# Robot spray cell for doors and furniture panels

**Who and why**
- Joinery and furniture makers who lacquer panels by hand want even coats, and nobody standing in solvent mist.
- The product is a spraying robot cell with a conveyor. Panels ride in, are measured, and are painted by a robot. The next panel must find a clean belt.

**Work**
- Panels 600 to 2,100 mm long, up to 1,250 mm wide, up to 800 N, in mixed order.
- Top and all four edges are sprayed, with the nozzle 200 mm off and tilted up to 45° at the edges.
- Belt speed is usually 4 m/min, and up to 10.
- Solvent lacquer at 150 bar or more.
- The robot carries 20 kg at a tool flange to ISO 9409-1-40-4-M6.

**Site**
- The spray area is zone 1, gas group IIB, T3 (IEC 60079). The site supplies booth, extraction and fence; the operator works outside the booth.
- Belt top at 890 ± 20 mm, to meet existing roller tables.
- Floor space up to 6.5 × 4.5 m; total mass up to 3,000 kg.
- Supply: 380 V three-phase, 17 kW at most; air at 6 bar.
- An emergency stop ends spraying and removes drive power within 1 s.
- Whatever cleans the belt can be reached for service without taking the line apart.

**Business**
- 40 cells a year.
- Works cost aim: €130,000 a cell. Tooling must pay for itself at this volume.
- We have our own machining, fabrication, paint and assembly halls. Regular suppliers cover castings of every kind, forgings, plastic and rubber mouldings, extrusions, gears, springs, printed parts and electronics.

**Design reasoning**

### How far the gun must go

The belt is 1,680 mm wide, so a 1,250 mm panel leaves 215 mm each side for overspray. The conveyor becomes 2,000 wide. With the arm's axis 1,000 mm beside it, the far edge of a centred panel is 2,625 mm away. The nozzle stands 200 mm off at 45°, and its tip is 365 mm from the wrist centre. That puts the wrist (200 + 365) × cos 45° = 400 mm further, at 3,025 mm.

A common 2 m arm fails. Even with its foot against the conveyor, its wrist stops about 1,750 mm across the line, and this edge needs 2,025. A gantry would reach, but its guideways would hang over wet lacquer.

I choose a six-axis arm on a pedestal, since edges on four sides need any gun angle. Links of 1,150 and √(1,800² + 200²) = 1,811 mm, with a shoulder 150 mm forward, reach 3,111 mm. The far edge is in reach for 0.7 m along the line each way, and the belt brings the rest past. At the near edge the wrist comes to 975 mm; the elbow's range allows about 930. The pedestal top at 880 mm puts the shoulder at 1,385, close to the wrist's working height, where level reach is greatest.

### Torque, axis by axis

- **Shoulder.** The 20 kg at the flange, 3.07 m out, ask 600 N m. With the links I estimate 2,300. An 18 N m motor through 171 to 1 gives 3,078 before losses; I rate the axis at 2,450 and the reducer at 2,700.
- **Elbow.** The load asks 20 × 9.81 × 1.92 = 377 N m of 1,080, which leaves 700 for the elbow box, forearm and wrist.
- **Swivel.** Gravity doesn't load it. For an estimated 600 kg m² at full reach, the 4,900 N m peak gives 8 rad/s², so 180°/s takes 0.4 s.
- **Wrist.** The load at the flange puts 20.6 N m on the bend axis, rated 34, and no more on roll, rated 46. Twist has 21 N m, enough for a load centre 107 mm off its axis.

The shoulder's small margin settles the links' material. The lower arm is a closed, cored box in A356. In iron its casting would weigh some 70 kg more, at half the link's length: about 390 N m, which the shoulder hasn't got. Base and turret load no lifting axis, so they are cast iron.

The three main axes have bought cycloidal reducers, whose own bearings are the joints. The wrist's three axes have strain-wave units. Roll is geared from a motor in the elbow; bend and twist have belts from motors that sit further back.

A one-piece cast forearm would need a long core and another pattern. At 40 a year, and with the cost aim, I weld a stock 100 × 10 aluminium tube between two turned ends. The payload bends its root weld with 196 N × 1.415 m = 278 N m, or 4.8 MPa. Own weight, acceleration and the weld's fatigue are still to be added to that.

### Electrics in a solvent mist

Flameproof housings would have to hold an explosion inside. At about 8 bar, the elbow box's opening of 23,000 mm² puts 18 kN on a cover with four M6 screws. I pressurise the arm instead. At the relief setting of 0.4 bar the same cover sees 0.9 kN, so 3 mm sheet will do: held at its corners alone, it sees about 110 MPa of the 235 at which it yields.

One air line passes through every room of the arm that holds electrics, one after another, and leaves by a single monitored vent, so a leak anywhere shows there. I estimate 24 litres inside; 30 l/min for 10 minutes changes that twelve times. Belt motors, scanners and valves are bought as explosion-protected types. The console isn't, and stands outside the booth wall. The conveyor's stop button and its box's cable gland aren't specified so yet, and must be.

### Cables through a turning base

Three motor cables, the wrist harness and three air tubes rise through the hollow swivel. Clamped only in the 160 mm sleeve, ±180° would twist them by over 1,100° a metre. I hang them between two clamps 750 mm apart: 240° a metre, against a rating of 360. Paint hoses run outside, with a spare coil on the floor.

### Carrying and measuring panels

An 8 mm plate bed would sag 12 mm between the beams under its own weight. Pans of 2.5 mm sheet with 70 mm flanges weigh less than half as much. With all 800 N at the middle of one pan, its section bends about 1.3 mm. Beams are sawn from slotted aluminium profile; legs and covers are laser-cut and folded, and bars are sawn tube. None needs tooling of our own.

Each belt has a 0.75 kW gearmotor and a chain. The drum's 240 N m gives 3.4 kN of pull. At 160°/s and 71 mm radius the belt runs at 11.9 m/min.

Two laser scanners, 840 mm apart and each with a field of 1,000, see 1,840 mm from a portal over the infeed. They replace teaching for each panel.

### A clean belt every time round

Covering film would cost 4 × 60 × 8 = 1,920 m a shift. I wash the return run instead: a scraper, a driven wet roller, then a squeegee. Two bars inside the belt's loop take the push. Two 63 mm air cylinders lift the head with 2 × 3,117 mm² × 0.6 MPa = 3.7 kN. Scraped paint and solvent have separate pumps and tanks.

The washer stands on a railed carriage. With the head down it unlocks and rolls out 380 mm; with two screws removed from a stop it rolls off entirely.

### Building and servicing it

Motors are built and tested on the bench. Reducer, turret, shoulder, lower arm, elbow, forearm and wrist follow in that order. Then the harness is threaded and the covers are sealed. On site the washer's rails are tied to the conveyor, the pedestal is levelled on jack bolts, and the arm is lowered onto two dowels and held by eight M20 bolts. The swivel is set to mid-range before its lower cable clamp is shut.

### Check against the brief

- **Panel size, edges at 45°:** met, by the reach above. At the near edge the wrist is within about 4° of straight, where roll and twist would have to turn fast, so the gun stands still there and the belt moves the panel. Between the drums' tops lies a gap of 240 mm, or 290 with the take-up fully slack. Pieces under 580 mm could then tip; 600 passes.
- **800 N panel:** met by the pans' flanges, with about 1.3 mm of bending and 52 MPa, against a tensile strength of at least 270; the sheet between them is to be tested.
- **Belt speed:** met, 11.9 m/min for the 10 asked.
- **Clean belt for the next panel:** to be tested.
- **150 bar:** the 30 to 1 pump gives 180 bar at standstill; under flow, to be tested.
- **20 kg at the flange:** the wrist meets it, with the load's centre up to about 60 mm in front. The shoulder has 6% in hand on estimated masses; to be tested.
- **Tool flange:** met, with four M6 and a 6 mm pin hole on a 40 mm circle, a 50 mm rim and a 25 mm bore.
- **Zone 1, IIB T3:** not met until the stop button and its box's cable gland are explosion-protected types; then to be tested, by type approval.
- **Belt height:** met, 887.5 mm, within 870 to 910.
- **Floor space:** met by the cell as it stands, 5.9 × 4.0 m of 6.5 × 4.5. The fence must also clear the arm's swing, and rolling the washer right off takes over 5 m across. That is too much: the buyer must be asked for the room, or the carriage must come off in shorter parts.
- **Mass:** specified at 2,300 kg, but my sum of the pieces is nearer 2,560. Both are under 3,000; to be weighed.
- **17 kW:** not shown yet; it hangs on a limit set in the servo unit. Arm drives at their full 15, belt and roller motors at 1.9 and controls at about 0.6 would make 17.5. I set the servo unit to draw 13.5 kW at most: 13.5 + 1.9 + 0.6 = 16.0, which leaves 1 kW for the motors' losses, about 0.8 at 70% efficiency. The arm may then speed up more slowly. Only 0.2 kW is left, on estimates, so the full draw is to be measured and the limit lowered if it passes 17.
- **Stop within 1 s:** set to 0.5 s; to be tested. With a return valve worked only by hand, the paint hose would keep its pressure after a stop. So air from behind the dump valve holds that valve shut, and each stop lets its spring open it and the paint back to its pot; how fast the pressure falls is part of the test. For priming, a hand vent opens it.
- **Washer access:** met, given the room to roll it off or a carriage in shorter parts, once the pump cart is wheeled aside and the carriage's leads and air line are undone.
- **Cost:** not costed. The sum against €130,000 and the patterns' payback at 40 cells a year are to be worked out before release. Folded sheet, sawn stock, the welded forearm and few patterns serve it.

Two more needs are missed. The first is the arm's fixed stops: its ranges are limited only by its controller, with threads for a site's own stops at the swivel alone. Before release, swivel, shoulder and elbow must all get fixed stops for full speed and load, even if the castings change, or a fault could send the arm through the booth wall to the operator at the console. At full speed the swivel's stop alone must take ½ × 600 kg m² × (3.14 rad/s)², about 3 kJ, and the motor's push; buffers, their stroke and the castings' strength are to be worked out for all three. The swivel now turns full circle, so the stops must sit just outside the spraying moves; that no pose they leave reaches the wall is still to be checked. The second is the carriage's end stop. Its latch tab hangs on a 3 mm cap, so the carriage must be drawn out gently. That tab also keeps it from running off the rails, so cap, tab, the stop it meets and that stop's two screws must all be made strong enough for a hard pull before a carriage is built. With full tanks the carriage weighs about 340 kg, and 300 N over its 380 mm give it 114 J. Steel on steel would stop that within a millimetre or so, with a mean force of about 114 kN; a buffer with 25 mm of stroke brings the mean force down to 4.6 kN, all of it at one rail. The buffer, those four parts, and what the one-sided push does to the guide wheels' studs and the rails' ties are to be worked out. The model still lacks the fixed stops at swivel, shoulder and elbow, and the carriage's buffer and stronger parts.

design.py (build123d, millimetres) builds the pieces and their assembly, and ends with product, the parts list, where each made piece names the folder of its shop programs. Its other words: bodies: what moves as one, the first standing still; joins: how the copies of a body hold; joints: a tree, each at 0 in the pose drawn; stops: copies that meet at the end of a range; couples: gears, screws, belts and cables; cables: drawn only; order: each copy with the way it comes from, and how far; show: about six seconds of the product at work; stands: false if it is held, hung or bolted down; mounted: what a wall, door or bench holds; carries: the load of its use; yearly: how many are made in a year; spec: the ratings, loads, sizes and flows of such a product; drives: what moves each axis; tools: tool points with their payload; tolerances: datums, sizes and fits that matter, by piece. Part 1 of 7:

FILE: design.py
"""Robot spray cell: six-axis arm on a pedestal, spray and infeed conveyors, belt washer, scanning portal, console and pump cart."""
import functools
import math
from collections import defaultdict
from contextlib import contextmanager
from types import SimpleNamespace as Sizes

from build123d import *


# ---------------------------------------------------------------- standard sizes and finishes
CLEAR = {3: 3.4, 4: 4.5, 5: 5.5, 6: 6.6, 8: 9, 10: 11, 12: 13.5, 16: 17.5, 20: 22}  # ISO 273 clearance holes
PITCH = {3: 0.5, 4: 0.7, 5: 0.8, 6: 1, 8: 1.25, 10: 1.5, 12: 1.75, 16: 2, 20: 2.5}
HEAD = {3: 5.5, 4: 7, 5: 8.5, 6: 10, 8: 13, 10: 16, 12: 18, 16: 24, 20: 30}  # ISO 4762
HEX = {5: (8, 3.5), 6: (10, 4), 8: (13, 5.3), 10: (16, 6.4), 12: (18, 7.5), 16: (24, 10)}  # ISO 4017: across flats, head height
NUT_H = {5: 4.7, 6: 5.2, 8: 6.8, 10: 8.4, 12: 10.8, 16: 14.8}  # ISO 4032
WASHERS = {10: (10.5, 20, 2), 12: (13, 24, 2.5), 16: (17, 30, 3)}  # ISO 7089: bore, outside, thickness
CLINCH = {4: (5.4, 7.9, 2), 5: (6.4, 8.7, 2), 6: (8.7, 11, 4)}  # self-clinching nuts: hole, body, height
BOSS = {8: (14, 12), 16: (25, 60)}  # threaded bosses, welded flush into tubes: hole, length
BEARINGS = {"6205": (25, 52, 15), "6900": (10, 22, 6), "6805": (25, 37, 7), "688": (8, 16, 5)}
TIGHT, EASY, SLIP = 0.02, 0.02, 0.05  # a press fit's interference, a screwed hub's play, a spigot's play
PILOT, K5 = 0.03, 0.005  # the play of a pilot that centres a gear or a bearing (H7/h6); a journal's excess in its bearing
MARK_D, MARK_DEEP = 2.5, 2  # home marks: a dot on each side of a joint, in line when its axis is at zero
DRAFT = math.tan(math.radians(2))
STOCK = 3  # machining stock on castings
EDGE_BREAK = 0.3  # all cut edges of sheet and plate are broken so far, before bending and coating; it isn't drawn
BLUE, WHITE, BLACK, SLATE, GREEN = "#1565d0 paint", "#e9ebf0 paint", "#17191c paint", "#2c3940 paint", "#6f968a paint"
STEEL, INOX, ALU, CAST_ALU, IRON = "mild steel S235", "stainless steel 304", "aluminium 6061-T6", "aluminium A356", "cast iron"

# ---------------------------------------------------------------- features
ADD, CUT = Mode.ADD, Mode.SUBTRACT
ON_Z, ON_X, ON_Y, FRONT = Plane.XY, Plane.YZ, Plane.ZX, Plane.XZ  # sketch axes: (x, y), (y, z), (z, x), and (x, z) looking along +y
CENTRE = ((0, 0),)


def polar(r, angle):
    return r * math.cos(math.radians(angle)), r * math.sin(math.radians(angle))


def circle_of(pcd, count, start=0, at=(0, 0)):
    return [(at[0] + x, at[1] + y) for x, y in (polar(pcd / 2, start + 360 * k / count) for k in range(count))]


def grid(xs, ys):
    return [(x, y) for x in xs for y in ys]


def both(v):
    return -v, v


def outline(corners):
    """A face from corners (u, v) or (u, v, radius)."""
    points, runs = [Vector(c[0], c[1]) for c in corners], []
    for k, (corner, p) in enumerate(zip(corners, points)):
        if len(corner) < 3 or not corner[2]:
            runs.append((p, p, None))
            continue
        a, b = (points[k - 1] - p).normalized(), (points[(k + 1) % len(points)] - p).normalized()
        half = math.radians(a.get_angle(b)) / 2
        start, end = p + a * (corner[2] / math.tan(half)), p + b * (corner[2] / math.tan(half))
        runs.append((start, end, Edge.make_three_point_arc(start, p + (a + b).normalized() * (corner[2] / math.sin(half) - corner[2]), end)))
    edges = []
    for (_, end, arc), (start, _, _) in zip(runs, runs[1:] + runs[:1]):
        edges += [arc] * bool(arc) + ([Edge.make_line(end, start)] if (start - end).length > 1e-6 else [])
    return Face(Wire(edges))


def oblong(u0, u1, v0, v1, r=0):
    return [(u0, v0, r), (u1, v0, r), (u1, v1, r), (u0, v1, r)]


def prism(corners, low, high, at=ON_Z, mode=ADD):
    extrude(at.offset(low) * outline(corners), high - low, dir=at.z_dir, mode=mode)


def block(x0, x1, y0, y1, z0, z1, r=0, mode=ADD):
    prism(oblong(x0, x1, y0, y1, r), z0, z1, mode=mode)


def rods(d, low, high, points=CENTRE, at=ON_Z, mode=ADD):
    with Locations(*[at.location * Pos(u, v, (low + high) / 2) for u, v in points]):
        Cylinder(d / 2, abs(high - low), mode=mode)


def holes(d, low, high, points=CENTRE, at=ON_Z):
    rods(d, low, high, points, at, CUT)


def home_mark(point, out):
    holes(MARK_D, -MARK_DEEP, 2, at=Plane(origin=point, z_dir=out))


def turned(profile, at=ON_Z, mode=ADD):
    """A revolve of corners (diameter, z) or (diameter, z, chamfer)."""
    points, corners = [Vector(c[0] / 2, c[1]) for c in profile], []
    for k, (corner, p) in enumerate(zip(profile, points)):
        sides = (points[k - 1], points[(k + 1) % len(points)])
        corners += [tuple(p + (q - p).normalized() * corner[2])[:2] for q in sides] if len(corner) > 2 else [(p.X, p.Y)]
    revolve(at.location * Plane.XZ.location * outline(corners), Axis(at.origin, at.z_dir), mode=mode)


def lofted(sections, at=ON_Z, mode=ADD, ruled=True):
    """A loft through (height, corners)."""
    loft([at.offset(h) * outline(corners) for h, corners in sections], ruled=ruled, mode=mode)


def folded(path, t, low, high, at=ON_Z, r=None):
    """Sheet of thickness t on the left of path, bent to the inner radius r at each corner; r may list one for each."""
    bends, points = (0, *(r if isinstance(r, tuple) else [r or t] * len(path)), 0), [Vector(*p) for p in path]
    ways = [(b - a).normalized() for a, b in zip(points, points[1:])]
    lefts = [Vector(-w.Y, w.X) for w in ways]
    near, far = [], []
    for k, p in enumerate(points):
        i, j, r = max(k - 1, 0), min(k, len(ways) - 1), bends[k]
        q = p + (lefts[i] + lefts[j]) * (t / (1 + lefts[i].dot(lefts[j])))
        radii = (0, 0) if i == j else (r + t, r) if ways[i].cross(ways[j]).Z > 0 else (r, r + t)
        near.append((p.X, p.Y, radii[0]))
        far.append((q.X, q.Y, radii[1]))
    prism(near + far[::-1], low, high, at)


def box_tube(w, h, wall, low, high, at=ON_Z):
    prism(oblong(-w / 2, w / 2, -h / 2, h / 2, 2 * wall), low, high, at)
    prism(oblong(wall - w / 2, w / 2 - wall, wall - h / 2, h / 2 - wall, wall), low, high, at, CUT)


def gear_face(module, teeth, backlash=0.1):
    """Involute teeth of 20 degrees; the first is centred on x."""
    pitch = module * teeth / 2
    base, root, tip = pitch * math.cos(math.radians(20)), pitch - 1.25 * module, pitch + module
    roll = lambda r: math.sqrt(max(r / base, 1) ** 2 - 1) - math.acos(min(base / r, 1))
    half = lambda r: math.degrees((math.pi * module / 2 - backlash) / (2 * pitch) + roll(pitch) - roll(r))
    radii = sorted({root, max(root, base), pitch - module / 2, pitch, pitch + module / 2, tip})
    flank = [(r, -half(r)) for r in radii] + [(r, half(r)) for r in radii[::-1]]
    return [polar(r, a + 360 * k / teeth) for k in range(teeth) for r, a in flank]


def belt_loop(r1, r2, distance, grow):
    """The outline round two wheels, the second at +x."""
    slant = math.degrees(math.acos((r1 - r2) / distance))
    a, b = Vector(*polar(r1 + grow, slant)), Vector(*polar(r2 + grow, slant)) + Vector(distance, 0)
    under = lambda p: Vector(p.X, -p.Y)
    return Wire([Edge.make_line(a, b), Edge.make_three_point_arc(b, (distance + r2 + grow, 0), under(b)),
                 Edge.make_line(under(b), under(a)), Edge.make_three_point_arc(under(a), (-r1 - grow, 0), a)])


def make_belt(r1, r2, distance, thickness, width):
    with BuildPart() as p:
        extrude(Face(belt_loop(r1, r2, distance, thickness), [belt_loop(r1, r2, distance, 0)]), width / 2, both=True)
    return p.part


# ---------------------------------------------------------------- the lists that the assembly fills
PIECES, MAKERS, PLACES, BODIES = {}, {}, defaultdict(list), defaultdict(list, frame=[])
JOINS, JOINTS, COUPLES, DRIVES, CABLES, STEPS, MORE = [], [], [], [], [], [[]], defaultdict(list)
UP, DOWN, EAST, WEST, NORTH, SOUTH = (0, 0, 1), (0, 0, -1), (1, 0, 0), (-1, 0, 0), (0, 1, 0), (0, -1, 0)
HOME, FLIP = Location(), Rot(180, 0, 0)
TO_X, TO_Y, TO_MINUS_X = ON_X.location, ON_Y.location, ON_X.location * FLIP  # each turns z that way


def made(name, maker, material, finish, **more):
    MAKERS[name], PIECES[name] = maker, dict(folder=name.lower().replace(" ", "_"), material=material, finish=finish, **more)


def bought(name, maker, what, finish="bright steel", grams=None, **more):
    MAKERS[name], PIECES[name] = maker, dict(bought=what, finish=finish, **({"grams": grams} if grams else {}), **more)


def threads(d, low, high, points=CENTRE, at=ON_Z, male=False, pitch=None):
    """The threads of a bought unit."""
    end = lambda u, v, z: [round(c, 3) for c in at.from_local_coords((u, v, z))]
    return [{"male": male, "d": d, "pitch": pitch or PITCH[d], "from": end(u, v, low), "to": end(u, v, high)} for u, v in points]


def spot(frame, x=0, y=0, z=0):
    return [round(c, 3) for c in (frame * Pos(x, y, z)).position]


def heading(frame, way):
    return [round(c, 6) for c in (frame * Pos(*tuple(way))).position - frame.position]


def copy_of(name, place, body):
    PLACES[name].append(place)
    BODIES[body].append(f"{name}-{len(PLACES[name])}")
    return BODIES[body][-1]


def step(names, frame, way, travel):
    STEPS[-1].append({"put": names, "from": heading(frame, way), "travel": travel} if STEPS[-1] else {"put": names})


def join(copy, **kinds):
    JOINS.extend([copy, other, kind] for kind, others in kinds.items() for other in ([others] if isinstance(others, str) else others))


def put(name, place=HOME, body="frame", way=UP, travel=150, **joins):
    """Adds a copy; it comes from way, in its own axes."""
    copy = copy_of(name, place, body)
    step([copy], place, way, travel)
    join(copy, **joins)
    return copy


def put_unit(parts, place, way=UP, travel=150):
    """Adds the parts (name, body) of one bought unit in one step."""
    names = [copy_of(name, place, body) for name, body in parts]
    step(names, place, way, travel)
    return names


def wound(name, place, body):
    """A belt or chain, laid round its wheels in place."""
    STEPS[-1].append({"put": [copy_of(name, place, body)], "in_place": "wound"})
    return STEPS[-1][-1]["put"][0]


@contextmanager
def group(name, frame=HOME, way=UP, travel=300):
    """What is put inside is built aside, and comes in as one."""
    STEPS.append([])
    yield
    steps = STEPS.pop()
    STEPS[-1].append({"group": name, "steps": steps})
    step(["@" + name], frame, way, travel)


def hinge(name, on, moves, frame, **more):
    JOINTS.append(dict(name=name, type="hinge", on=on, moves=moves, at=spot(frame), axis=heading(frame, UP), **more))


def cable(d, *runs, finish="black rubber"):
    """Each run is (body, frame, points...)."""
    points = [(body, Vector(*spot(frame, *p))) for body, frame, *ps in runs for p in ps]

    def way(k):
        chords = [(b[1] - a[1]).normalized() for a, b in zip(points[max(k - 1, 0):k + 1], points[max(k - 1, 0) + 1:k + 2])]
        mean = sum(chords, Vector()) / len(chords)
        return Vector(mean.X, mean.Y, min((c.Z for c in chords), key=abs) if points[k][1].Z < 80 else mean.Z).normalized()  # it lies flat on the floor
    CABLES.append({"d": d, "finish": finish, "through": [[body, list(p), [round(c, 4) for c in way(k)]] for k, (body, p) in enumerate(points)]})


@functools.cache
def shape_of(name):
    return MAKERS[name]()


def copies(name):
    return [place * shape_of(name) for place in PLACES[name]]


# ---------------------------------------------------------------- screws, nuts, bearings, seals and keys
# Set screws, and all screws of the arm and the drives, go in with medium thread locker
SCREW_NAMES = {"ISO4762": "Cap screw", "ISO7380": "Button screw", "ISO10642": "Sunk screw", "ISO4017": "Bolt", "ISO4026": "Set screw"}


def make_screw(kind, d, length):
    tip = [(0, -length), (d, -length, 0.12 * d)]
    with BuildPart() as p:
        if kind == "ISO4762":
            turned(tip + [(d, 0), (HEAD[d], 0), (HEAD[d], d, 0.08 * d), (0, d)])
        elif kind == "ISO7380":
            turned(tip + [(d, 0), (1.8 * d, 0), (1.7 * d, 0.22 * d), (0.9 * d, 0.55 * d), (0, 0.55 * d)])
        elif kind == "ISO10642":
            turned(tip + [(d, -0.62 * d), (2.24 * d, 0), (0, 0)])
        else:
            turned(tip + [(d, 0), (0, 0)])
        if kind == "ISO4017":
            prism(circle_of(HEX[d][0] / math.cos(math.pi / 6), 6), 0, HEX[d][1])
        else:
            top = {"ISO4762": d, "ISO7380": 0.55 * d}.get(kind, 0)
            prism(circle_of((0.9 if kind == "ISO4762" else 0.6) * d, 6), top - 0.45 * d, top, mode=CUT)
    return p.part


def screws(d, length, frame, points=CENTRE, body="frame", z=0, kind="ISO4762", sideways=0, singly=False, travel=None, wet=False, via=None):
    """Screws whose heads bear at z of frame and whose shanks point down it; with sideways, each comes in from that far outside their circle, and with via from that far off in the cell's axes. Wet ones are stainless."""
    name = f"{SCREW_NAMES[kind]} {'A2 ' * wet}M{d}x{length}"
    MAKERS[name], PIECES[name] = functools.partial(make_screw, kind, d, length), {"bought": f"{kind} M{d}x{length}", **({"material": INOX, "finish": "stainless steel"} if wet else {})}
    if length > 24 * d:
        bought(name, MAKERS[name], f"tie screw M{d} x {length}, socket head", "blackened steel", material="steel", threads=threads(d, 30 - length, -length, male=True))
    names = [copy_of(name, frame * Pos(u, v, z), body) for u, v in points]
    if sideways:
        STEPS[-1] += [{"put": [c], "path": [heading(frame, (0, 0, length + 2)), heading(frame, Vector(u, v).normalized() * sideways)]} for c, (u, v) in zip(names, points)]
    elif via:
        STEPS[-1] += [{"put": [c], "path": [heading(frame, (0, 0, travel or length + 2)), list(via)]} for c in names]
    else:
        for some in [[c] for c in names] if singly else [names]:
            step(some, frame, UP, travel or length + 2)
    return names


def set_screw(length, hub, z, shaft_d, body):
    """An M6 set screw in the +y side of a hub, with its tip on the shaft."""
    screws(6, length, hub * Pos(0, 0, z) * TO_Y, body=body, z=shaft_d / 2 + length, kind="ISO4026")


def make_nut(d, height):
    with BuildPart() as p:
        prism(circle_of(HEX[d][0] / math.cos(math.pi / 6), 6), 0, height)
        holes(d, 0, height)
    return p.part


def nuts(d, frame, points=CENTRE, body="frame", z=0, travel=50, sideways=0):
    """Nuts that stand at z of frame; with sideways, each comes in along y from that far outside."""
    name = f"Nut M{d}"
    MAKERS[name], PIECES[name] = functools.partial(make_nut, d, NUT_H[d]), {"bought": f"ISO4032 M{d}"}
    names = [copy_of(name, frame * Pos(u, v, z), body) for u, v in points]
    if sideways:
        STEPS[-1] += [{"put": [c], "path": [heading(frame, (0, 0, travel)), heading(frame, (0, math.copysign(sideways, v), 0))]} for c, (_, v) in zip(names, points)]
    else:
        step(names, frame, UP, travel)


def make_ring(bore, d, width):
    with BuildPart() as p:
        turned([(bore, 0, 0.3), (d, 0, 0.3), (d, width, 0.3), (bore, width, 0.3)])
    return p.part


def washers(d, frame, points, z=0, body="frame", travel=20):
    """Returns the height of their upper face."""
    bought(f"Washer M{d}", functools.partial(make_ring, *WASHERS[d]), f"ISO7089 M{d}", "zinc steel")
    step([copy_of(f"Washer M{d}", frame * Pos(u, v, z), body) for u, v in points], frame, UP, travel)
    return z + WASHERS[d][2]


def make_dowel(d, length):
    with BuildPart() as p:
        turned([(0, 0), (d, 0, 0.1 * d), (d, length, 0.1 * d), (0, length)])
    return p.part


def dowels(d, length, frame, points, body, seat, z=0, held="press"):
    """Pins held in the copy seat; half of each stands above z of frame, for a reamed hole or a slot in the next piece."""
    name = f"Dowel {d}x{length}"
    bought(name, functools.partial(make_dowel, d, length), f"ISO2338 {d}x{length}")
    names = [copy_of(name, frame * Pos(u, v, z - length / 2), body) for u, v in points]
    step(names, frame, UP, length)
    join(seat, **{held: names})


SLOT_PLAY = 0.5  # how far a dowel beside a pilot may stand off its radius, either way


def pin_slot(pin, low, high, at=ON_Z):
    """A radial slot for a dowel beside a pilot: its flanks clock the piece, and the pilot alone centres it."""
    d, _, [(radius, _)] = pin
    half = (d + SLIP) / 2
    prism(oblong(radius - SLOT_PLAY - half, radius + SLOT_PLAY + half, -half, half, half), low, high, at, CUT)


def make_clinch_nut(d):
    shank, body, height = CLINCH[d]
    with BuildPart() as p:
        turned([(d, -0.9), (shank, -0.9), (shank, 0), (body, 0), (body, height), (d, height)])
    return p.part


def put_with_nuts(name, place, d, seats, way=UP, travel=150, **joins):
    """Adds a sheet whose clinch nuts are pressed in first; each seat is (the nuts' face, points)."""
    bought(f"Clinch nut M{d}", functools.partial(make_clinch_nut, d), f"CLINCH M{d}", "zinc steel")
    with group(f"{name.lower()} {len(PLACES[name]) + 1}", place, way, travel):
        sheet = put(name, place)
        for face, points in seats:
            names = [copy_of(f"Clinch nut M{d}", place * face * Pos(u, v), "frame") for u, v in points]
            step(names, place * face, UP, 10)
            join(sheet, press=names)
    join(sheet, **joins)
    return sheet


def weld_bosses(d, frame, points, tube, body="frame", z=0):
    """Their outer ends lie at z of frame; the welds are dressed flush."""
    (hole, length), name = BOSS[d], f"Weld boss M{d}"
    bought(name, functools.partial(make_ring, d, hole - 0.1, length), f"weld-in threaded boss M{d}, {hole} x {length}", WHITE, material=STEEL, threads=threads(d, 0, length))
    names = [copy_of(name, frame * Pos(u, v, z - length), body) for u, v in points]
    step(names, frame, UP, length + 2)
    join(tube, weld=names)


def make_earth_stud():
    with BuildPart() as p:
        turned([(0, 0), (16, 0), (16, 1), (6, 1), (6, 10, 0.6), (0, 10)])  # the flange is the ring's bare seat
    return p.part


def make_ring_terminal():
    with BuildPart() as p:
        rods(12, 0, 1)
        block(0, 13, -2.4, 2.4, 0, 1)
        rods(6.7, 12, 26.5, [(0, 2.8)], ON_X)
        holes(6.4, 0, 1)
    return p.part


bought("Earth stud", make_earth_stud, "earthing weld stud M6 x 10 with a 16 flange, steel 4.8, copper plated", "copper plated steel", material=STEEL, threads=threads(6, 2, 10, male=True))
bought("Ring terminal", make_ring_terminal, "insulated crimp ring for an M6 stud and 6 mm2 wire", "tin", 2, material="copper, tinned")
EARTHS = {}


def earth(name, on, frame, point, out, lead, body="frame"):
    """An earth stud on the copy on, masked from the paint, with its ring and nut."""
    at = frame * Plane(origin=point, x_dir=lead, z_dir=out).location
    if on:
        put("Earth stud", at, body, travel=20, weld=on)
    put("Ring terminal", at * Pos(0, 0, 1), body, travel=20)
    nuts(6, at, body=body, z=2, travel=20)
    EARTHS[name] = body, at, (70, 0, 8), (45, 0, 4), (26.5, 0, 3.8)


def make_grommet(hole, bore, wall):
    """z = 0 is the face that it is pushed in from; its second lip is left off"""
    with BuildPart() as p:
        turned([(bore, -wall - 2, 0.5), (hole, -wall - 2, 0.5), (hole, 0), (hole + 7, 0), (hole + 7, 2.5, 0.8), (bore, 2.5, 0.5)])
    return p.part


def grommet(hole, bore, wall, rubber="EPDM"):
    bought(f"Grommet {hole}", functools.partial(make_grommet, hole, bore, wall), f"{rubber} grommet, hole {hole}, bore {bore}, wall {wall}", "black rubber", material=f"rubber {rubber}")
    return f"Grommet {hole}"


def make_bearing_ring(size, outer):
    """The row of balls is drawn as a band in the outer ring, which runs in the inner ring's groove"""
    bore, d, width = BEARINGS[size]
    seat, play = (d, 0.05) if outer else (bore, 0)
    race, groove = (bore + share * (d - bore) + 2 * play for share in (0.32, 0.22))
    low, high = 0.33 * width + play, 0.67 * width - play
    with BuildPart() as p:
        turned([(seat, 0, 0.3), (race, 0, 0.3), (race, low), (groove, low), (groove, high), (race, high), (race, width, 0.3), (seat, width, 0.3)])
    return p.part


def bearing(size, place, fixed, turning, seat=None, shaft=None, way=UP):
    bought(f"Bearing {size} outer", functools.partial(make_bearing_ring, size, True), f"BEARING {size}")
    bought(f"Bearing {size} inner", functools.partial(make_bearing_ring, size, False), f"BEARING {size}")
    outer, inner = put_unit([(f"Bearing {size} outer", fixed), (f"Bearing {size} inner", turning)], place, way, 100)
    join(outer, press=seat or [])
    join(inner, press=shaft or [])
    return outer, inner


def make_seal(bore, d, width):
    """Its back is at z = 0; the open side, toward +z, faces the grease."""
    with BuildPart() as p:
        turned([(bore + 2, 0), (d, 0, 0.3), (d, width), (d - 2, width), (d - 2, 1.2), (bore + 3.5, 1.2), (bore + 2.5, 0.85 * width), (bore, 0.8 * width), (bore, 0.65 * width)])
    return p.part


def seal(size, place, body, seat, way=UP):
    name = "Shaft seal {}x{}x{}".format(*size)
    bought(name, functools.partial(make_seal, *size), "radial lip seal {} x {} x {}, NBR, DIN 3760".format(*size), "black rubber", material="rubber NBR")
    return put(name, place, body, way, 60, press=seat)


KEY_L = 28
MOTOR_KEY, DRUM_KEY = Sizes(name="Key", w=8, h=7, length=KEY_L, sunk=4), Sizes(name="Drum key", w=12, h=8, length=32, sunk=5)  # DIN 6885 A, for shafts of 22 to 30 and of 38 to 44


def key_for(d):
    return MOTOR_KEY if d <= 30 else DRUM_KEY


def key_shape(d, z, mode=ADD):
    """A key, or its seat, on the +x side of a shaft along z, from z upward."""
    k = key_for(d)
    prism(oblong(-k.w / 2, k.w / 2, z, z + k.length, k.w / 2), d / 2 - k.sunk, d / 2 - k.sunk + k.h, ON_X, mode)


def keyway(d, low, high):
    block(0, d / 2 + 3.3, *both(key_for(d).w / 2), low, high, mode=CUT)


def make_key(k):
    with BuildPart() as p:
        prism(oblong(-k.w / 2, k.w / 2, 0, k.length, k.w / 2), 0, k.h, ON_X)
    return p.part


def key(d, place, body, shaft):
    return put(key_for(d).name, place * Pos(d / 2 - key_for(d).sunk, 0, 0), body, EAST, 15, press=shaft)


for k in (MOTOR_KEY, DRUM_KEY):
    bought(k.name, functools.partial(make_key, k), f"parallel key DIN 6885 A {k.w} x {k.h} x {k.length}", material="steel C45")


# ================================================================ servo motors: z = 0 is the flange's face, the shaft points down
def motor_sizes(**given):
    m = Sizes(**given)
    m.journal, m.race_d, m.race_w = BEARINGS[m.bearing]
    m.seat = m.race_d + EASY  # H7: the front ring is bonded in, the rear one slides against a wave washer
    m.inside, m.seal_back = m.shield + m.spigot, m.seal[2] - m.pilot_h
    m.stack0 = m.inside + m.air + m.winding
    m.stack1 = m.stack0 + m.stack
    m.rear = m.stack1 + m.winding + m.air + m.spigot
    m.brake0 = m.rear - m.spigot + m.race_w + m.back
    m.brake1 = m.brake0 + m.brake_l
    m.top = m.brake1 + m.encoder_l + m.room + m.lid
    m.ties, m.mounts = circle_of(m.tie_pcd, 4, 22.5), circle_of(m.mount_pcd, 4, 45)
    m.brake_screws, m.encoder_screws = circle_of(m.brake_pcd, 3, 90), circle_of(m.encoder_d - 7, 2, 90)
    m.ways = circle_of(2 * m.lead_r, 6)  # through the rear shield: the first for the leads, the others for purge air
    return m


LARGE = motor_sizes(name="Large", torque=18, amps=16.4, flange=196, flange_t=14, d=164, pilot=110, pilot_h=4, shield=22, spigot=4, air=2, winding=9, back=5,
                    stator=140, rim=136, gap=105, hub=50, stack=70, bearing="6205", wave=(0.5, 2, 3.5), collar=31, seal=(25, 40, 7), end_d=24, end_fit=-EASY, end_l=52,
                    brake_d=120, brake_l=50, brake_bore=20, brake_pcd=106, brake_m=6, brake_screw=60, brake_nm=40, brake_hex=36, encoder_d=50, encoder_l=18, encoder_bore=10, encoder_screw=25,
                    cap=141, cap_bore=135, cap_flange=10, room=6, lid=4, tie=5, tie_pcd=152, tie_l=140, mount=8, mount_pcd=180, lead=7, sleeve=6, wire=2.5, lead_r=64, socket=23, socket_r=45,
                    grams=dict(stator=4200, rotor=2100, brake=2900, disc=170, hub=80, encoder=70, socket=60))
SMALL = motor_sizes(name="Small", torque=0.8, amps=0.9, flange=76, flange_t=4, d=76, pilot=30, pilot_h=2, shield=8, spigot=2, air=1, winding=5, back=3,
                    stator=60, rim=57, gap=38, hub=22, stack=18, bearing="6900", wave=(0.2, 1, 2), collar=13, seal=(10, 18, 4), end_d=8, end_fit=-EASY, end_l=20,
                    brake_d=50, brake_l=25, brake_bore=8, brake_pcd=42, brake_m=3, brake_screw=30, brake_nm=1, brake_hex=19, encoder_d=30, encoder_l=11, encoder_bore=6, encoder_screw=16,
                    cap=62, cap_bore=58, cap_flange=4, room=4, lid=3, tie=3, tie_pcd=68, tie_l=50, mount=4, mount_pcd=46, lead=3.2, sleeve=2.6, wire=1.1, lead_r=27, socket=17, socket_r=18,
                    grams=dict(stator=230, rotor=100, brake=260, disc=11, hub=9, encoder=18, socket=35))
SOCKET_PITCH, FLAT = 1, 0.8  # thread of the motor sockets; depth of the shafts' flats
ROTOR_RING, ROTOR_SLEEVE, ROTOR_WEB = 87, 60, 10  # the large rotor's magnet ring stands on a web, to keep its inertia low
END_SCREW, END_THREAD = 8, 24  # the large shaft's end is tapped for the screw that holds an input gear
ANGLE_D, ANGLE_Z, ANGLE_MOUTH, ANGLE_END, WRIST_CABLE = 19, 12, 20, 42, 9  # the small motors' angled M17 connector, and its cable
# Purge air flows through each large motor from end to end; the small ones lie in purged rooms, to which their caps are vented
PURGE_TUBE, CAP_VENT, G_EIGHTH = 8, 6.5, (9.73, 0.907)  # ISO 228: diameter, pitch
PURGE_PORTS = Sizes(cap=Plane(origin=(-LARGE.socket_r, 0, LARGE.top), x_dir=SOUTH, z_dir=UP), housing=Plane(origin=(0, -LARGE.d / 2, LARGE.inside + 5), x_dir=UP, z_dir=SOUTH))
FITTING_RISE, FITTING_MOUTH, FITTING_THREAD = 11, 20, 6


def make_motor_front(m):
    """The seal is pressed in from outside; the grease's pressure seats it on its shoulder."""
    with BuildPart() as p:
        step_in = [(m.flange, m.flange_t, 0.5), (m.d, m.flange_t)] if m.flange > m.d else []
        race0 = m.inside - m.race_w
        turned([(m.seal[1], -m.pilot_h, 0.4), (m.pilot - PILOT, -m.pilot_h, 0.5), (m.pilot - PILOT, 0), (m.flange, 0, 0.5), *step_in, (m.d, m.shield), (m.rim - SLIP, m.shield),
                (m.rim - SLIP, m.inside, 0.5), (m.seat, m.inside, 0.4), (m.seat, race0), (m.seal[1] - 2, race0), (m.seal[1] - 2, m.seal_back), (m.seal[1], m.seal_back)])
        holes(m.tie, 0 if m is SMALL else 5, m.shield, m.ties)
        holes(m.mount if m is SMALL else CLEAR[m.mount], 0, m.inside, m.mounts)
    return p.part


def make_motor_housing(m):
    with BuildPart() as p:
        turned([(m.rim, m.shield, 0.4), (m.d, m.shield, 0.4), (m.d, m.rear, 0.4), (m.stator + SLIP, m.rear, 0.4), (m.stator + SLIP, m.stack0), (m.rim, m.stack0)])
        holes(CLEAR[m.tie], m.shield, m.rear, m.ties)
        if m is LARGE:
            holes(G_EIGHTH[0], (m.rim - m.d) / 2 - 1, 0, at=PURGE_PORTS.housing)
    return p.part


def make_motor_rear(m):
    """Steel, for the brake's disc runs on it."""
    low = m.rear - m.spigot
    floor = low + m.race_w + m.wave[1]
    with BuildPart() as p:
        turned([(m.seat, low, 0.4), (m.stator, low, 0.5), (m.stator, m.rear), (m.d, m.rear, 0.4), (m.d, m.brake0, 0.4), (m.race_d - 7, m.brake0), (m.race_d - 7, floor), (m.seat, floor)])
        holes(CLEAR[m.tie], low, m.brake0, m.ties)
        holes(m.brake_m, low, m.brake0, m.brake_screws)
        holes(m.lead, low, m.brake0, m.ways)
    return p.part


def make_wave_washer(m):
    """Three waves, drawn as fitted: wave is the strip's thickness, the fitted height and the free height."""
    t, height, _ = m.wave
    lift = lambda angle: (height - t) * (1 - math.cos(math.radians(3 * angle))) / 2
    with BuildPart() as p:
        for start in range(0, 360, 120):
            loft([Rot(0, 0, a) * FRONT.location * outline(oblong(m.race_d / 2 - 3.2, m.race_d / 2 - 0.3, lift(a), lift(a) + t)) for a in range(start, start + 121, 15)], ruled=True)
    return p.part


def make_motor_cap(m):
    with BuildPart() as p:
        turned([(m.cap_bore, m.brake0, 0.4), (m.d, m.brake0, 0.4), (m.d, m.brake0 + m.cap_flange, 0.4), (m.cap, m.brake0 + m.cap_flange), (m.cap, m.top, m.lid / 2), (0, m.top), (0, m.top - m.lid), (m.cap_bore, m.top - m.lid)])
        holes(CLEAR[m.tie], m.brake0, m.brake0 + m.cap_flange, m.ties)
        holes(m.socket, m.top - m.lid, m.top, [(m.socket_r, 0)])
        if m is LARGE:
            holes(G_EIGHTH[0], -m.lid, 0, at=PURGE_PORTS.cap)
        else:
            holes(CAP_VENT, m.top - m.lid, m.top, grid([0], both(m.socket_r)))
    return p.part


def make_purge_fitting():
    """It swivels on its thread, and is set to point along x."""
    along = [(0, FITTING_RISE)]
    with BuildPart() as p:
        turned([(0, -FITTING_THREAD), (G_EIGHTH[0], -FITTING_THREAD, 0.6), (G_EIGHTH[0], 0), (0, 0)])
        prism(circle_of(15, 6), 0, 4)
        rods(11, 4, FITTING_RISE)
        rods(13, -7, FITTING_MOUTH, along, ON_X)
        holes(PURGE_TUBE, -4, FITTING_MOUTH, along, ON_X)
        holes(6, -FITTING_THREAD, FITTING_RISE)
    return p.part


def motor_shaft_blank(m):
    journal, low, tail = m.journal + K5, m.rear - m.spigot, m.brake0 + m.brake_l / 2
    with BuildPart() as p:
        turned([(0, -m.end_l), (m.end_d + m.end_fit, -m.end_l, 0.5), (m.end_d + m.end_fit, -m.pilot_h - 1), (journal, -m.pilot_h - 1, 0.25), (journal, m.inside), (m.collar, m.inside), (m.collar, m.stack0 - 2),
                (m.hub + 3, m.stack0 - 2), (m.hub + 3, m.stack0), (m.hub - SLIP, m.stack0), (m.hub - SLIP, m.stack1, 0.5), (m.collar, m.stack1), (m.collar, low), (journal, low), (journal, m.brake0, 0.3),
                (m.brake_bore + TIGHT, m.brake0), (m.brake_bore + TIGHT, tail, 0.3), (m.encoder_bore - EASY, tail), (m.encoder_bore - EASY, m.brake1 + m.encoder_l - 3, 0.3), (0, m.brake1 + m.encoder_l - 3)])
    return p.part


def make_motor_shaft(m):
    """Its end is a slide fit, so that a gear goes on with no force on the bearings."""
    with BuildPart() as p:
        add(motor_shaft_blank(m))
        block(m.brake_bore / 2 - FLAT, m.brake_bore, -m.brake_bore, m.brake_bore, m.brake0, m.brake0 + m.brake_l / 2, mode=CUT)
        if m is LARGE:
            key_shape(m.end_d, 4 - m.end_l, CUT)
            holes(END_SCREW, -m.end_l, END_THREAD - m.end_l)
        else:
            block(m.end_d / 2 - FLAT, m.end_d, -m.end_d, m.end_d, -m.end_l, -m.pilot_h - 4, mode=CUT)
    return p.part


def make_lead_sleeve(m):
    with BuildPart() as p:
        rods(m.lead - SLIP, m.rear - m.spigot, m.brake0, [(m.lead_r, 0)])
        holes(m.sleeve, m.rear - m.spigot, m.brake0, [(m.lead_r, 0)])
    return p.part


def make_stator(m):
    with BuildPart() as p:
        low, high, coil = m.stack0 - m.winding, m.stack1 + m.winding, m.rim - 2
        turned([(m.gap + 3, low, 2), (coil, low, 2), (coil, m.stack0), (m.stator, m.stack0), (m.stator, m.stack1), (coil, m.stack1), (coil, high, 2), (m.gap + 3, high, 2),
                (m.gap + 3, m.stack1), (m.gap, m.stack1), (m.gap, m.stack0), (m.gap + 3, m.stack0)])
    return p.part


def make_rotor(m):
    with BuildPart() as p:
        turned([(m.hub, m.stack0), (m.gap - 1.2, m.stack0), (m.gap - 1.2, m.stack1), (m.hub, m.stack1)])
        if m is LARGE:
            deep = (m.stack - ROTOR_WEB) / 2
            for low in (m.stack0, m.stack1 - deep):
                turned([(ROTOR_SLEEVE, low), (ROTOR_RING, low), (ROTOR_RING, low + deep), (ROTOR_SLEEVE, low + deep)], mode=CUT)
    return p.part


def make_brake_body(m):
    """Coil body and armature, on three spacer sleeves."""
    plate = m.brake0 + m.brake_l / 5
    with BuildPart() as p:
        turned([(m.brake_bore + 9, plate), (m.brake_d, plate), (m.brake_d, m.brake1, 0.6), (m.encoder_bore + 3, m.brake1), (m.encoder_bore + 3, m.brake1 - 9), (m.brake_bore + 9, m.brake1 - 9)])
        rods(1.8 * m.brake_m, m.brake0, plate, m.brake_screws)
        holes(CLEAR[m.brake_m], m.brake0, m.brake1, m.brake_screws)
        holes(3, m.brake1 - 8, m.brake1, m.encoder_screws)
    return p.part


def d_bore(d, low, high):
    """A bore with a flat on its +x side."""
    holes(d, low, high)
    half = math.sqrt((d / 2) ** 2 - (d / 2 - FLAT) ** 2)
    block(d / 2 - FLAT, d / 2, -half, half, low, high)


def make_brake_hub(m):
    top = m.brake0 + 0.45 * m.brake_l
    with BuildPart() as p:
        prism(circle_of(m.brake_hex, 6), m.brake0 + 0.5, m.brake0 + m.brake_l / 5 - 0.5)
        rods(m.brake_bore + 8, m.brake0 + 0.5, top)
        d_bore(m.brake_bore, m.brake0 + 0.5, top)
    return p.part


def make_brake_disc(m):
    """It slides on the hub's hexagon, so that the armature clamps it against the rear shield; drawn released."""
    low, high = m.brake0 + 0.1, m.brake0 + m.brake_l / 5 - 0.1
    with BuildPart() as p:
        rods(m.brake_pcd - 2 * m.brake_m - 2, low, high)
        prism(circle_of(m.brake_hex + 0.1, 6), low, high, mode=CUT)
    return p.part


def make_encoder_head(m):
    top = m.brake1 + m.encoder_l
    with BuildPart() as p:
        turned([(m.encoder_d - 14, m.brake1), (m.encoder_d, m.brake1), (m.encoder_d, top, 0.5), (0, top), (0, top - 2), (m.encoder_d - 14, top - 2)])
        holes(CLEAR[3], m.brake1, top, m.encoder_screws)
    return p.part


def make_encoder_disc(m):
    top = m.brake1 + m.encoder_l - 3
    with BuildPart() as p:
        turned([(m.encoder_bore, m.brake1 + 1), (m.encoder_bore + 4, m.brake1 + 1), (m.encoder_bore + 4, top - 2), (m.encoder_d - 16, top - 2), (m.encoder_d - 16, top), (m.encoder_bore, top)])
    return p.part


def make_motor_socket(m):
    """The cable's plug goes into it, and is drawn as the cable's end"""
    d = m.socket
    with BuildPart() as p:
        turned([(0, -m.lid - 1), (d, -m.lid - 1), (d, 0), (1.3 * d, 0), (1.3 * d, 0.2 * d), (1.1 * d, 0.2 * d), (1.1 * d, 0.8 * d, 0.5), (0.8 * d, 0.8 * d), (0.8 * d, 0.3 * d), (0, 0.3 * d)])
        block(0.3 * d, 0.45 * d, -0.08 * d, 0.08 * d, 0.3 * d, 0.8 * d)  # its key
    return p.part


def make_angle_socket():
    """It swivels on its thread, and is set to point across the cap."""
    d, across = SMALL.socket, [(0, ANGLE_Z)]
    with BuildPart() as p:
        turned([(0, -SMALL.lid - 1), (d, -SMALL.lid - 1), (d, 0), (d + 4, 0), (d + 4, ANGLE_Z + ANGLE_D / 2 + 1, 1), (0, ANGLE_Z + ANGLE_D / 2 + 1)])
        rods(d, -ANGLE_MOUTH, 0, across, ON_X)
        holes(0.8 * d, -ANGLE_MOUTH, 8 - ANGLE_MOUTH, across, ON_X)
        block(-ANGLE_MOUTH, 8 - ANGLE_MOUTH, -1, 1, ANGLE_Z + 0.3 * d, ANGLE_Z + 0.45 * d)  # its key
    return p.part


def make_angle_plug():
    """Its locking ring isn't drawn"""
    d = 0.8 * SMALL.socket - 0.1
    with BuildPart() as p:
        turned([(0, -ANGLE_END), (ANGLE_D - 4, -ANGLE_END, 1), (ANGLE_D, 10 - ANGLE_END), (ANGLE_D, -ANGLE_MOUTH, 0.5), (d, -ANGLE_MOUTH), (d, 8 - ANGLE_MOUTH, 0.5), (0, 8 - ANGLE_MOUTH)], Plane(Pos(0, 0, ANGLE_Z) * TO_X))
        block(-ANGLE_MOUTH, 8 - ANGLE_MOUTH, -1.1, 1.1, ANGLE_Z + 0.3 * SMALL.socket - 0.1, ANGLE_Z + d, mode=CUT)
    return p.part


for m in (LARGE, SMALL):
    of, motor_name = (lambda maker, m=m: functools.partial(maker, m)), f"frameless servo motor {m.stator} x {m.stack}, {m.torque} N m at {m.amps} A, wound for 380 V"
    made(f"{m.name} motor front", of(make_motor_front), ALU, BLACK)
    made(f"{m.name} motor housing", of(make_motor_housing), ALU, BLACK)
    made(f"{m.name} motor rear", of(make_motor_rear), "steel C45", "blackened steel")
    made(f"{m.name} motor cap", of(make_motor_cap), ALU, BLACK)
    made(f"{m.name} motor shaft", of(make_motor_shaft), "steel C45", "bright steel")
    bought(f"{m.name} stator", of(make_stator), motor_name, "copper", m.grams["stator"], material="electrical steel and copper")
    bought(f"{m.name} rotor", of(make_rotor), motor_name, "grey steel", m.grams["rotor"], material="steel and magnets")
    bought(f"{m.name} lead sleeve", of(make_lead_sleeve), f"insulating sleeve {m.lead} x {m.sleeve}, glass and silicone", "white rubber", material="silicone")
    brake_name, encoder_name = f"spring-applied brake {m.brake_nm} N m, 24 V, {m.brake_d} x {m.brake_l}", f"absolute multi-turn kit encoder {m.encoder_d}, 20 bit, 5 V, with low-battery flag"
    bought(f"{m.name} brake", of(make_brake_body), brake_name, "zinc steel", m.grams["brake"], material=STEEL, threads=threads(3, m.brake1, m.brake1 - 8, m.encoder_screws))
    bought(f"{m.name} wave washer", of(make_wave_washer), f"wave spring washer for a ball bearing of {m.race_d}, {m.wave[0]} thick, free height {m.wave[2]}", "blackened steel", material="spring steel", flexible=True)
    bought(f"{m.name} brake hub", of(make_brake_hub), brake_name, "bright steel", m.grams["hub"], material="steel C45")
    bought(f"{m.name} brake disc", of(make_brake_disc), brake_name, "dark grey steel", m.grams["disc"], material="steel with linings")
    bought(f"{m.name} encoder", of(make_encoder_head), encoder_name, "black plastic", m.grams["encoder"])
    bought(f"{m.name} encoder disc", of(make_encoder_disc), encoder_name, "aluminium", material="aluminium")
    bought(f"{m.name} motor socket", of(make_motor_socket) if m is LARGE else make_angle_socket, f"keyed one-cable servo connector M{m.socket}, 630 V, Ex eb, airtight and screw-locked: three phases, earth, brake, and screened encoder cores",
           "nickel", m.grams["socket"], material="brass", threads=threads(m.socket, 0, -m.lid - 1, male=True, pitch=SOCKET_PITCH))
bought("Small motor plug", make_angle_plug, PIECES["Small motor socket"]["bought"], "nickel", 30, material="brass")
bought("Purge fitting", make_purge_fitting, f"push-in swivel elbow G1/8 with sealant on its thread, for a tube of {PURGE_TUBE}", "nickel", material="brass", threads=threads(G_EIGHTH[0], 0, -FITTING_THREAD, male=True, pitch=G_EIGHTH[1]))


def motor(m, at, body, axis):
    """Builds a servo on the bench; its rotor is the body '<axis> rotor'."""
    turning, n = f"{axis} rotor", m.name
    front = put(f"{n} motor front", at, body)
    seal(m.seal, at * Pos(0, 0, m.seal_back) * FLIP, body, front)
    with group(f"{axis} motor shaft", at, UP, 150):  # the front bearing is pressed onto the bare shaft by its inner ring, and then slides into the shield
        shaft = put(f"{n} motor shaft", at, turning)
        outer, _ = bearing(m.bearing, at * Pos(0, 0, m.inside - m.race_w), body, turning, shaft=shaft, way=DOWN)
    join(outer, glue=front)
    housing = put(f"{n} motor housing", at, body, travel=250)
    stator, rotor = put_unit([(f"{n} stator", body), (f"{n} rotor", turning)], at, travel=250)
    join(stator, glue=housing)
    join(rotor, glue=shaft)
    bearing(m.bearing, at * Pos(0, 0, m.rear - m.spigot), body, turning, shaft=shaft)
    put(f"{n} wave washer", at * Pos(0, 0, m.rear - m.spigot + m.race_w), body, travel=100)
    rear = put(f"{n} motor rear", at, body)
    put(f"{n} lead sleeve", at, body, travel=30, glue=rear)
    put(f"{n} brake hub", at, turning, travel=80, press=shaft)
    put_unit([(f"{n} brake", body), (f"{n} brake disc", turning)], at)
    screws(m.brake_m, m.brake_screw, at, m.brake_screws, body, m.brake1)
    join(put_unit([(f"{n} encoder", body), (f"{n} encoder disc", turning)], at)[1], glue=shaft)
    screws(3, m.encoder_screw, at, m.encoder_screws, body, m.brake1 + m.encoder_l)
    put(f"{n} motor cap", at, body)
    screws(m.tie, m.tie_l, at, m.ties, body, m.brake0 + m.cap_flange)
    socket_at = at * Pos(m.socket_r, 0, m.top)
    put_unit([(f"{n} motor socket", body)] + [("Small motor plug", body)] * (m is SMALL), socket_at, travel=20)
    if m is LARGE:
        key(m.end_d, at * Pos(0, 0, 4 - m.end_l), turning, shaft)
        for port in (PURGE_PORTS.cap, PURGE_PORTS.housing):
            put("Purge fitting", at * port.location, body, travel=20)
    hinge(turning, body, turning, at)
    under = m.top - m.lid - 1
    for phase in circle_of(1.2 * m.wire, 3, 60):
        cable(m.wire, (body, at * Pos(*phase), (m.socket_r + m.socket / 4, 0, under), (m.lead_r, 0, m.brake1 + 1), (m.lead_r, 0, m.brake1 - 3), (m.lead_r, 0, m.brake0), (m.lead_r, 0, m.stack1 + m.winding)), finish="orange rubber")
    for s in both(1):
        cable(0.7 * m.wire, (body, at, (m.socket_r, s * m.socket / 4, under), (m.socket_r - 2, s * m.socket / 3, m.brake1)), finish="red rubber")
    cable(2 * m.wire, (body, at, (m.socket_r, 0, under), (m.encoder_d / 2, 0, m.brake1 + m.encoder_l / 2)), finish="grey rubber")
    return Sizes(by=[stator, rotor], at=at, shaft=shaft, body=turning, plug=socket_at * (Pos(0, 0, 0.3 * m.socket) if m is LARGE else Pos(-ANGLE_END, 0, ANGLE_Z) * TO_MINUS_X))


# ================================================================ reducers, bought: z = 0 is the output's face, the case lies below it
def reducer_sizes(**given):
    """pin: diameter, length and place of the dowel in the output's face."""
    r = Sizes(**{"pin": None, **given})
    r.bolts, r.out_bolts = circle_of(r.pcd, r.count, 180 / r.count), circle_of(r.out_pcd, r.out_count, 180 / r.out_count)
    r.slot_deep = r.pin and r.pin[1] / 2 + 2
    return r


SWIVEL_GEAR = reducer_sizes(name="Swivel", what="hollow cycloidal reducer 364, 35 to 1, 1960 N m", ratio=35, d=364, flange=(-42, -18), body=304, length=100, proud=7, out=284, bore=100,
                            pcd=336, count=12, m=12, out_pcd=256, out_count=8, out_m=12, deep=None, grams=(12000, 40000, 2700))
SHOULDER_GEAR = reducer_sizes(name="Shoulder", what="cycloidal reducer 300, 171 to 1, 2700 N m", ratio=171, d=300, flange=(-50, -26), body=250, length=106, proud=8, out=220, bore=46,
                              pcd=276, count=12, m=12, out_pcd=150, out_count=12, out_m=12, deep=26, pin=(10, 24, [(75, 0)]), grams=(13500, 24000, 1000))

ELBOW_GEAR = reducer_sizes(name="Elbow", what="cycloidal reducer 222, 141 to 1, 1080 N m", ratio=141, d=222, flange=(-42, -22), body=184, length=86, proud=8, out=160, bore=46,
                           pcd=204, count=12, m=8, out_pcd=110, out_count=8, out_m=12, deep=26, pin=(10, 24, [(55, 0)]), grams=(6000, 11000, 1100))
ROLL_GEAR = reducer_sizes(name="Roll", what="hollow-shaft strain wave reducer 147, 50 to 1, 76 N m, with crossed roller bearing", ratio=50, d=147, flange=(-25, -14), body=115, length=57.5, proud=1, out=97, bore=45,
                          pcd=132, count=12, m=5, out_pcd=72, out_count=12, out_m=5, deep=9, pin=(5, 16, [(36, 0)]), grams=(1900, 1900, 270))
BEND_GEAR = reducer_sizes(name="Bend", what="strain wave reducer, flat unit 20, 80 to 1, 34 N m", ratio=80, d=90, flange=(-32, -26), body=70, length=32, proud=12, out=54, bore=13,
                          pcd=80, count=6, m=4, out_pcd=35, out_count=8, out_m=4, deep=8, grams=(300, 380, 32))
TWIST_GEAR = reducer_sizes(name="Twist", what="strain wave reducer, shaft unit 17, 50 to 1, 21 N m", ratio=50, d=78, flange=(-28, -22), body=60, length=42, proud=4, out=46, bore=13,
                           pcd=69, count=6, m=3, out_pcd=15, out_count=4, out_m=5, deep=12, pin=(4, 10, [(0, 17)]), grams=(440, 380, 48))
REDUCERS = (SWIVEL_GEAR, SHOULDER_GEAR, ELBOW_GEAR, ROLL_GEAR, BEND_GEAR, TWIST_GEAR)
SLEEVE_SCREWS, ROLL_INPUT_SCREWS, ROLL_INPUT_END = circle_of(85, 6), circle_of(45, 6), -64.5
RECESS, CENTRE_PILOT, ROLL_IN_PILOT, ROLL_OUT_PILOT = 3, 96, 54, 58  # depth and diameters of the pilots that centre gears and hubs on them
CENTRE_GEAR_Z, SLEEVE_SEAL, TWIST_FLOOR = 2, (65, 80, 8), -14
SLEEVE_SEAL_Z = -SWIVEL_GEAR.length - 4.3


def output_depth(r):
    return r.length - 6 if r.deep else r.length


def make_reducer_case(r):
    (f0, f1), floor = r.flange, output_depth(r)
    below = [(r.body, -r.length, 0.8), (r.body, f0)] if f0 > -r.length else []
    inside = [(r.out + 0.6, -floor - 0.3), (r.bore, -floor - 0.3), (r.bore, -r.length)] if r.deep else [(r.out + 0.6, -r.length)]
    with BuildPart() as p:
        turned([*below, (r.d, f0), (r.d, f1, 0.5), (r.body, f1), (r.body, -r.proud, 0.8), (r.out + 0.6, -r.proud), *inside])
        holes(CLEAR[r.m], f0, f1, r.bolts)
    return p.part


def make_reducer_output(r):
    with BuildPart() as p:
        turned([(r.bore, -output_depth(r)), (r.out, -output_depth(r)), (r.out, 0, 0.5), (r.bore, 0)])
        if r is TWIST_GEAR:
            rods(r.bore, TWIST_FLOOR, 0)
        if r is ROLL_GEAR:
            holes(ROLL_OUT_PILOT, -RECESS - 0.5, 0)
            holes(r.pin[0] + PILOT, -r.pin[1] / 2, 0, r.pin[2])
        elif r.pin:
            holes(r.pin[0] - TIGHT, -r.pin[1] / 2, 0, r.pin[2])
        holes(r.out_m if r.deep else CLEAR[r.out_m], -(r.deep or r.length), 0, r.out_bolts)
    return p.part


def make_swivel_input():
    low, top = SLEEVE_SEAL_Z, CENTRE_GEAR_Z + RECESS
    with BuildPart() as p:
        turned([(SLEEVE_SEAL[1], low, 0.5), (112, low), (112, low + 4), (99.4, low + 4), (99.4, 0), (CENTRE_PILOT - PILOT, 0), (CENTRE_PILOT - PILOT, top, 0.5), (72, top),
                (72, low + SLEEVE_SEAL[2]), (SLEEVE_SEAL[1], low + SLEEVE_SEAL[2])])
        holes(6, -14, top, SLEEVE_SCREWS)
    return p.part


INPUT_SEAT = -LARGE.end_l - 16  # of the screw that holds it on the shaft's end


def make_input_gear(length):
    """The sun pinion of a cycloidal reducer, in the motor's axes; its teeth aren't drawn"""
    top = -LARGE.pilot_h - 2
    with BuildPart() as p:
        turned([(CLEAR[END_SCREW], INPUT_SEAT), (15, INPUT_SEAT), (15, -length), (44, -length, 1), (44, top, 0.5), (LARGE.end_d, top, 0.5), (LARGE.end_d, -LARGE.end_l), (CLEAR[END_SCREW], -LARGE.end_l)])
        keyway(LARGE.end_d, -LARGE.end_l, top)
    return p.part


def make_roll_input():
    with BuildPart() as p:
        turned([(36, ROLL_INPUT_END), (ROLL_IN_PILOT - PILOT, ROLL_INPUT_END, 0.4), (ROLL_IN_PILOT - PILOT, -58), (44, -58), (44, -5, 0.5), (36, -5)])
        holes(4, ROLL_INPUT_END, -58, ROLL_INPUT_SCREWS)
    return p.part


def make_wave_shaft(r, end, flat):
    top = TWIST_FLOOR - 1 if r is TWIST_GEAR else -4
    with BuildPart() as p:
        turned([(0, -end), (8 - EASY, -end, 0.4), (8 - EASY, -r.length - 2), (12, -r.length - 2), (12, top), (0, top)])
        block(4 - FLAT, 5, -5, 5, -end, flat - end, mode=CUT)
    return p.part


for r in REDUCERS:
    bought(f"{r.name} reducer case", functools.partial(make_reducer_case, r), r.what, "grey steel", r.grams[0], material="alloy steel")
    bought(f"{r.name} reducer output", functools.partial(make_reducer_output, r), r.what, "bright steel", r.grams[1], material="alloy steel",
           threads=threads(r.out_m, 0, -r.deep, r.out_bolts) if r.deep else [])
for r, maker, tapped in ((SWIVEL_GEAR, make_swivel_input, threads(6, CENTRE_GEAR_Z + RECESS, -14, SLEEVE_SCREWS)), (SHOULDER_GEAR, lambda: make_input_gear(110), []), (ELBOW_GEAR, lambda: make_input_gear(120), []),
                         (ROLL_GEAR, make_roll_input, threads(4, ROLL_INPUT_END, -58, ROLL_INPUT_SCREWS)), (BEND_GEAR, lambda: make_wave_shaft(BEND_GEAR, 46, 12), []),
                         (TWIST_GEAR, lambda: make_wave_shaft(TWIST_GEAR, 79, 16), [])):
    bought(f"{r.name} reducer input", maker, r.what, "bright steel", r.grams[2], material="alloy steel", threads=tapped)


def grub_screw(length, hub, z, body):
    """An M3 set screw in the +x side of a hub, with its tip on the flat of a shaft of 8."""
    screws(3, length, hub * Pos(0, 0, z) * TO_X, body=body, z=4 - FLAT + length, kind="ISO4026")


def reducer(r, at, fixed, moving, turning=None, way=UP):
    parts = [(f"{r.name} reducer case", fixed), (f"{r.name} reducer output", moving)] + [(f"{r.name} reducer input", turning)] * bool(turning)
    return put_unit(parts, at, way)


# ================================================================ the arm
# Covers, plates, the motors' shields and caps, and the flanges of links, motors and reducers are bedded in liquid gasket
# Every room of the arm that holds electrics is purged with clean air and kept under pressure: Ex pxb IIB T3, IEC 60079-2
ARM_X, ARM_Y, ARM_Z = -1000, 2450, 880  # where its foot stands
SHOULDER_X, SHOULDER_Z, LOWER_ARM, ELBOW_RISE, FOREARM, HAND = 150, 505, 1150, 200, 1800, 105
SWIVEL, LEAN, DIP = -52, 23.5, 42
BASE = Pos(ARM_X, ARM_Y, ARM_Z)
TURRET = BASE * Rot(0, 0, SWIVEL)
LOWER = TURRET * Pos(SHOULDER_X, 0, SHOULDER_Z) * Rot(0, LEAN, 0)
UPPER = LOWER * Pos(0, 0, LOWER_ARM) * Rot(0, DIP - LEAN, 0)
FORE = UPPER * Pos(0, 0, ELBOW_RISE)
WRIST = FORE * Pos(FOREARM, 0, 0) * Rot(0, 90 - DIP, 0)

# ---------------------------------------------------------------- base
FOOT_X, FOOT_Y, FOOT_T, BASE_TOP, BASE_DECK, SWIVEL_Z, TAIL_TOP = 250, 228, 34, 195, 140, 210, 186
FOOT_BOLTS = grid(both(215), both(160)) + grid(both(130), both(195))
CASE_SEAT = SWIVEL_Z + SWIVEL_GEAR.flange[0]
FOOT_SPOT, HOOD_SCREWS = 36, grid([-226], (-100, 0, 100))
FOOT_PINS, TAIL_X, TAIL_Y = grid([232], both(190)), -251, 141
SETTING_PIN, STOP_HOLES = [polar(222, 134)], grid(both(25), [150])  # an 8 mm pin through turret and base finds the swivel's zero; two threads take a site's stop block
FOOT_FIXINGS, DECK_FIXINGS = grid((-225, 185), both(208)), circle_of(SWIVEL_GEAR.pcd, 4)  # holes that hold the casting on the router's plate


def tapered(u0, u1, v0, v1, r, low, high, at=ON_Z, mode=ADD):
    """A rounded block that narrows by the draft from low to high."""
    k = abs(high - low) * DRAFT
    lofted([(low, oblong(u0, u1, v0, v1, r)), (high, oblong(u0 + k, u1 - k, v0 + k, v1 - k, r - k))], at, mode)


def base_room(mode=ADD):
    """The cored hollow, with the way to the connector box"""
    r, top = SWIVEL_GEAR, BASE_TOP + STOCK
    turned([(0, -STOCK), (394, -STOCK), (382, BASE_DECK - 10), (362, BASE_DECK), (r.body - 6, BASE_DECK), (r.body - 8, CASE_SEAT + STOCK), (r.d - 6, CASE_SEAT + STOCK), (r.d - 8, top), (0, top)], mode=mode)
    tapered(-280, -150, -118, 118, 20, -STOCK, 150, mode=mode)


@functools.cache
def base_casting():
    """Without its cored hollow."""
    top = BASE_TOP + STOCK
    with BuildPart() as p:
        tapered(-FOOT_X, FOOT_X, -FOOT_Y, FOOT_Y, 22, -STOCK, FOOT_T + 2)
        turned([(0, 0), (436, 0), (436, FOOT_T + 2), (422, FOOT_T + 10), (406, top), (0, top)])
        tapered(TAIL_X, -100, -TAIL_Y, TAIL_Y, 10, -STOCK, TAIL_TOP + STOCK)
        for side in both(1):  # the buttresses between the rear bolts
            tapered(170, 284, -24, 24, 12, 0, 160, Plane(origin=(0, 0, 0), x_dir=(*polar(1, side * 134), 0), z_dir=UP))
            tapered(-194, -140, *sorted((side * 120, side * 180)), 8, 0, 159)
    return p.part


def make_base():
    with BuildPart() as p:
        add(base_casting())
        base_room(CUT)
        block(-300, 300, -300, 300, -10, 0, mode=CUT)
        block(-300, 300, -300, 300, BASE_TOP, 220, mode=CUT)
        block(-300, -206, -160, 160, TAIL_TOP, 220, mode=CUT)
        holes(SWIVEL_GEAR.d + 2, CASE_SEAT, 220)
        holes(SWIVEL_GEAR.body + PILOT, BASE_DECK - 1, 220)
        holes(SWIVEL_GEAR.m, BASE_DECK - 1, CASE_SEAT, SWIVEL_GEAR.bolts)
        holes(FOOT_SPOT, FOOT_T, 60, FOOT_BOLTS)
        holes(CLEAR[20], 0, FOOT_T, FOOT_BOLTS)
        holes(7, 0, FOOT_T + 2, FOOT_FIXINGS)
        holes(7, BASE_DECK - 1, CASE_SEAT, DECK_FIXINGS)
        holes(5, TAIL_TOP - 14, TAIL_TOP, HOOD_SCREWS)
        holes(12 + EASY, 0, FOOT_T + 2, FOOT_PINS)
        holes(8 + EASY, 144, 170, SETTING_PIN)
        holes(12, 183, 220, STOP_HOLES, ON_X)
    return p.part


HOOD_X, HOOD_Y, HOOD_T, CONNECTOR_T = -400, 152, 3, 4
PLATE_SCREWS, PLATE_MID = grid((-122, 0, 122), (28, 152)), 90  # (y, z)
SOCKETS, SOCKET_SCREW, BOARD_POSTS, AIR_PORT = (-88, -42), 45, grid((32, 92), (95, 129)), (0, 60)
BATTERY_SCREWS = grid((25, 99), [62])
HOOD_END, HOOD_IN, GASKET_T, GASKET_GAP = TAIL_X, HOOD_Y - HOOD_T, 10, 7
TAIL_FACE = Plane(origin=(TAIL_X, 0, -STOCK), x_dir=NORTH, z_dir=(1, 0, -DRAFT))  # its v runs up the drafted face
PURGE_IN, PURGE_OUT = (Plane(origin=(x, HOOD_Y, z), x_dir=EAST, z_dir=NORTH) for x, z in ((-325, 60), (-345, 130)))  # in the hood's far side
# Three like clamps hold all that passes the swivel: one seals the connector box, and the other two end the length that twists
LOOM_D, LOOM_L, LOOM_PLATE, LOOM_FLANGE, LOOM_SQUEEZE, LOOM_Y, LOOM_COLLAR = 52, 15, 3, 58, 0.4, -30, 60
LOOM_BACK, LOOM_SCREWS = -LOOM_L - LOOM_PLATE, grid([-17.5], both(10.5)) + grid([15.5], both(14.5))
MOTOR_CABLE, HARNESS_D, AIR_TUBE = 12, 21, 8  # the harness: three wrist cables and the gun valve's lead, in one sleeve, potted at both ends so that no air passes along it
LOOM = {"swivel": (MOTOR_CABLE, -17.5, 0), "shoulder": (MOTOR_CABLE, -8, 15), "elbow": (MOTOR_CABLE, -8, -15), "wrist": (HARNESS_D, 13, 0),
        "gun air": (AIR_TUBE, 6, -18), "purge supply": (PURGE_TUBE, 6, 18), "purge return": (PURGE_TUBE, -4, 0)}  # diameter, and place in the clamps
LOOM_WAY = (LOOM_Y, STOCK + PLATE_MID)  # through the box's front
BOX_CLAMP = TAIL_FACE.location * Pos(*LOOM_WAY, -GASKET_GAP - HOOD_T - LOOM_L) * FLIP * Rot(0, 0, 90)


def make_connector_hood():
    top, bend = TAIL_TOP + HOOD_T, 2 * HOOD_T
    with BuildPart() as p:
        folded([(HOOD_Y, 0), (HOOD_Y, top), (-HOOD_Y, top), (-HOOD_Y, 0)], HOOD_T, HOOD_X, HOOD_END, ON_X)
        block(HOOD_END, -212, bend + 4 - HOOD_Y, HOOD_Y - bend - 4, TAIL_TOP, top)
        holes(CLEAR[5], TAIL_TOP, top, HOOD_SCREWS)
        holes(16.4, -HOOD_T, 0, at=PURGE_IN)
        holes(25.4, -HOOD_T, 0, at=PURGE_OUT)
    return p.part
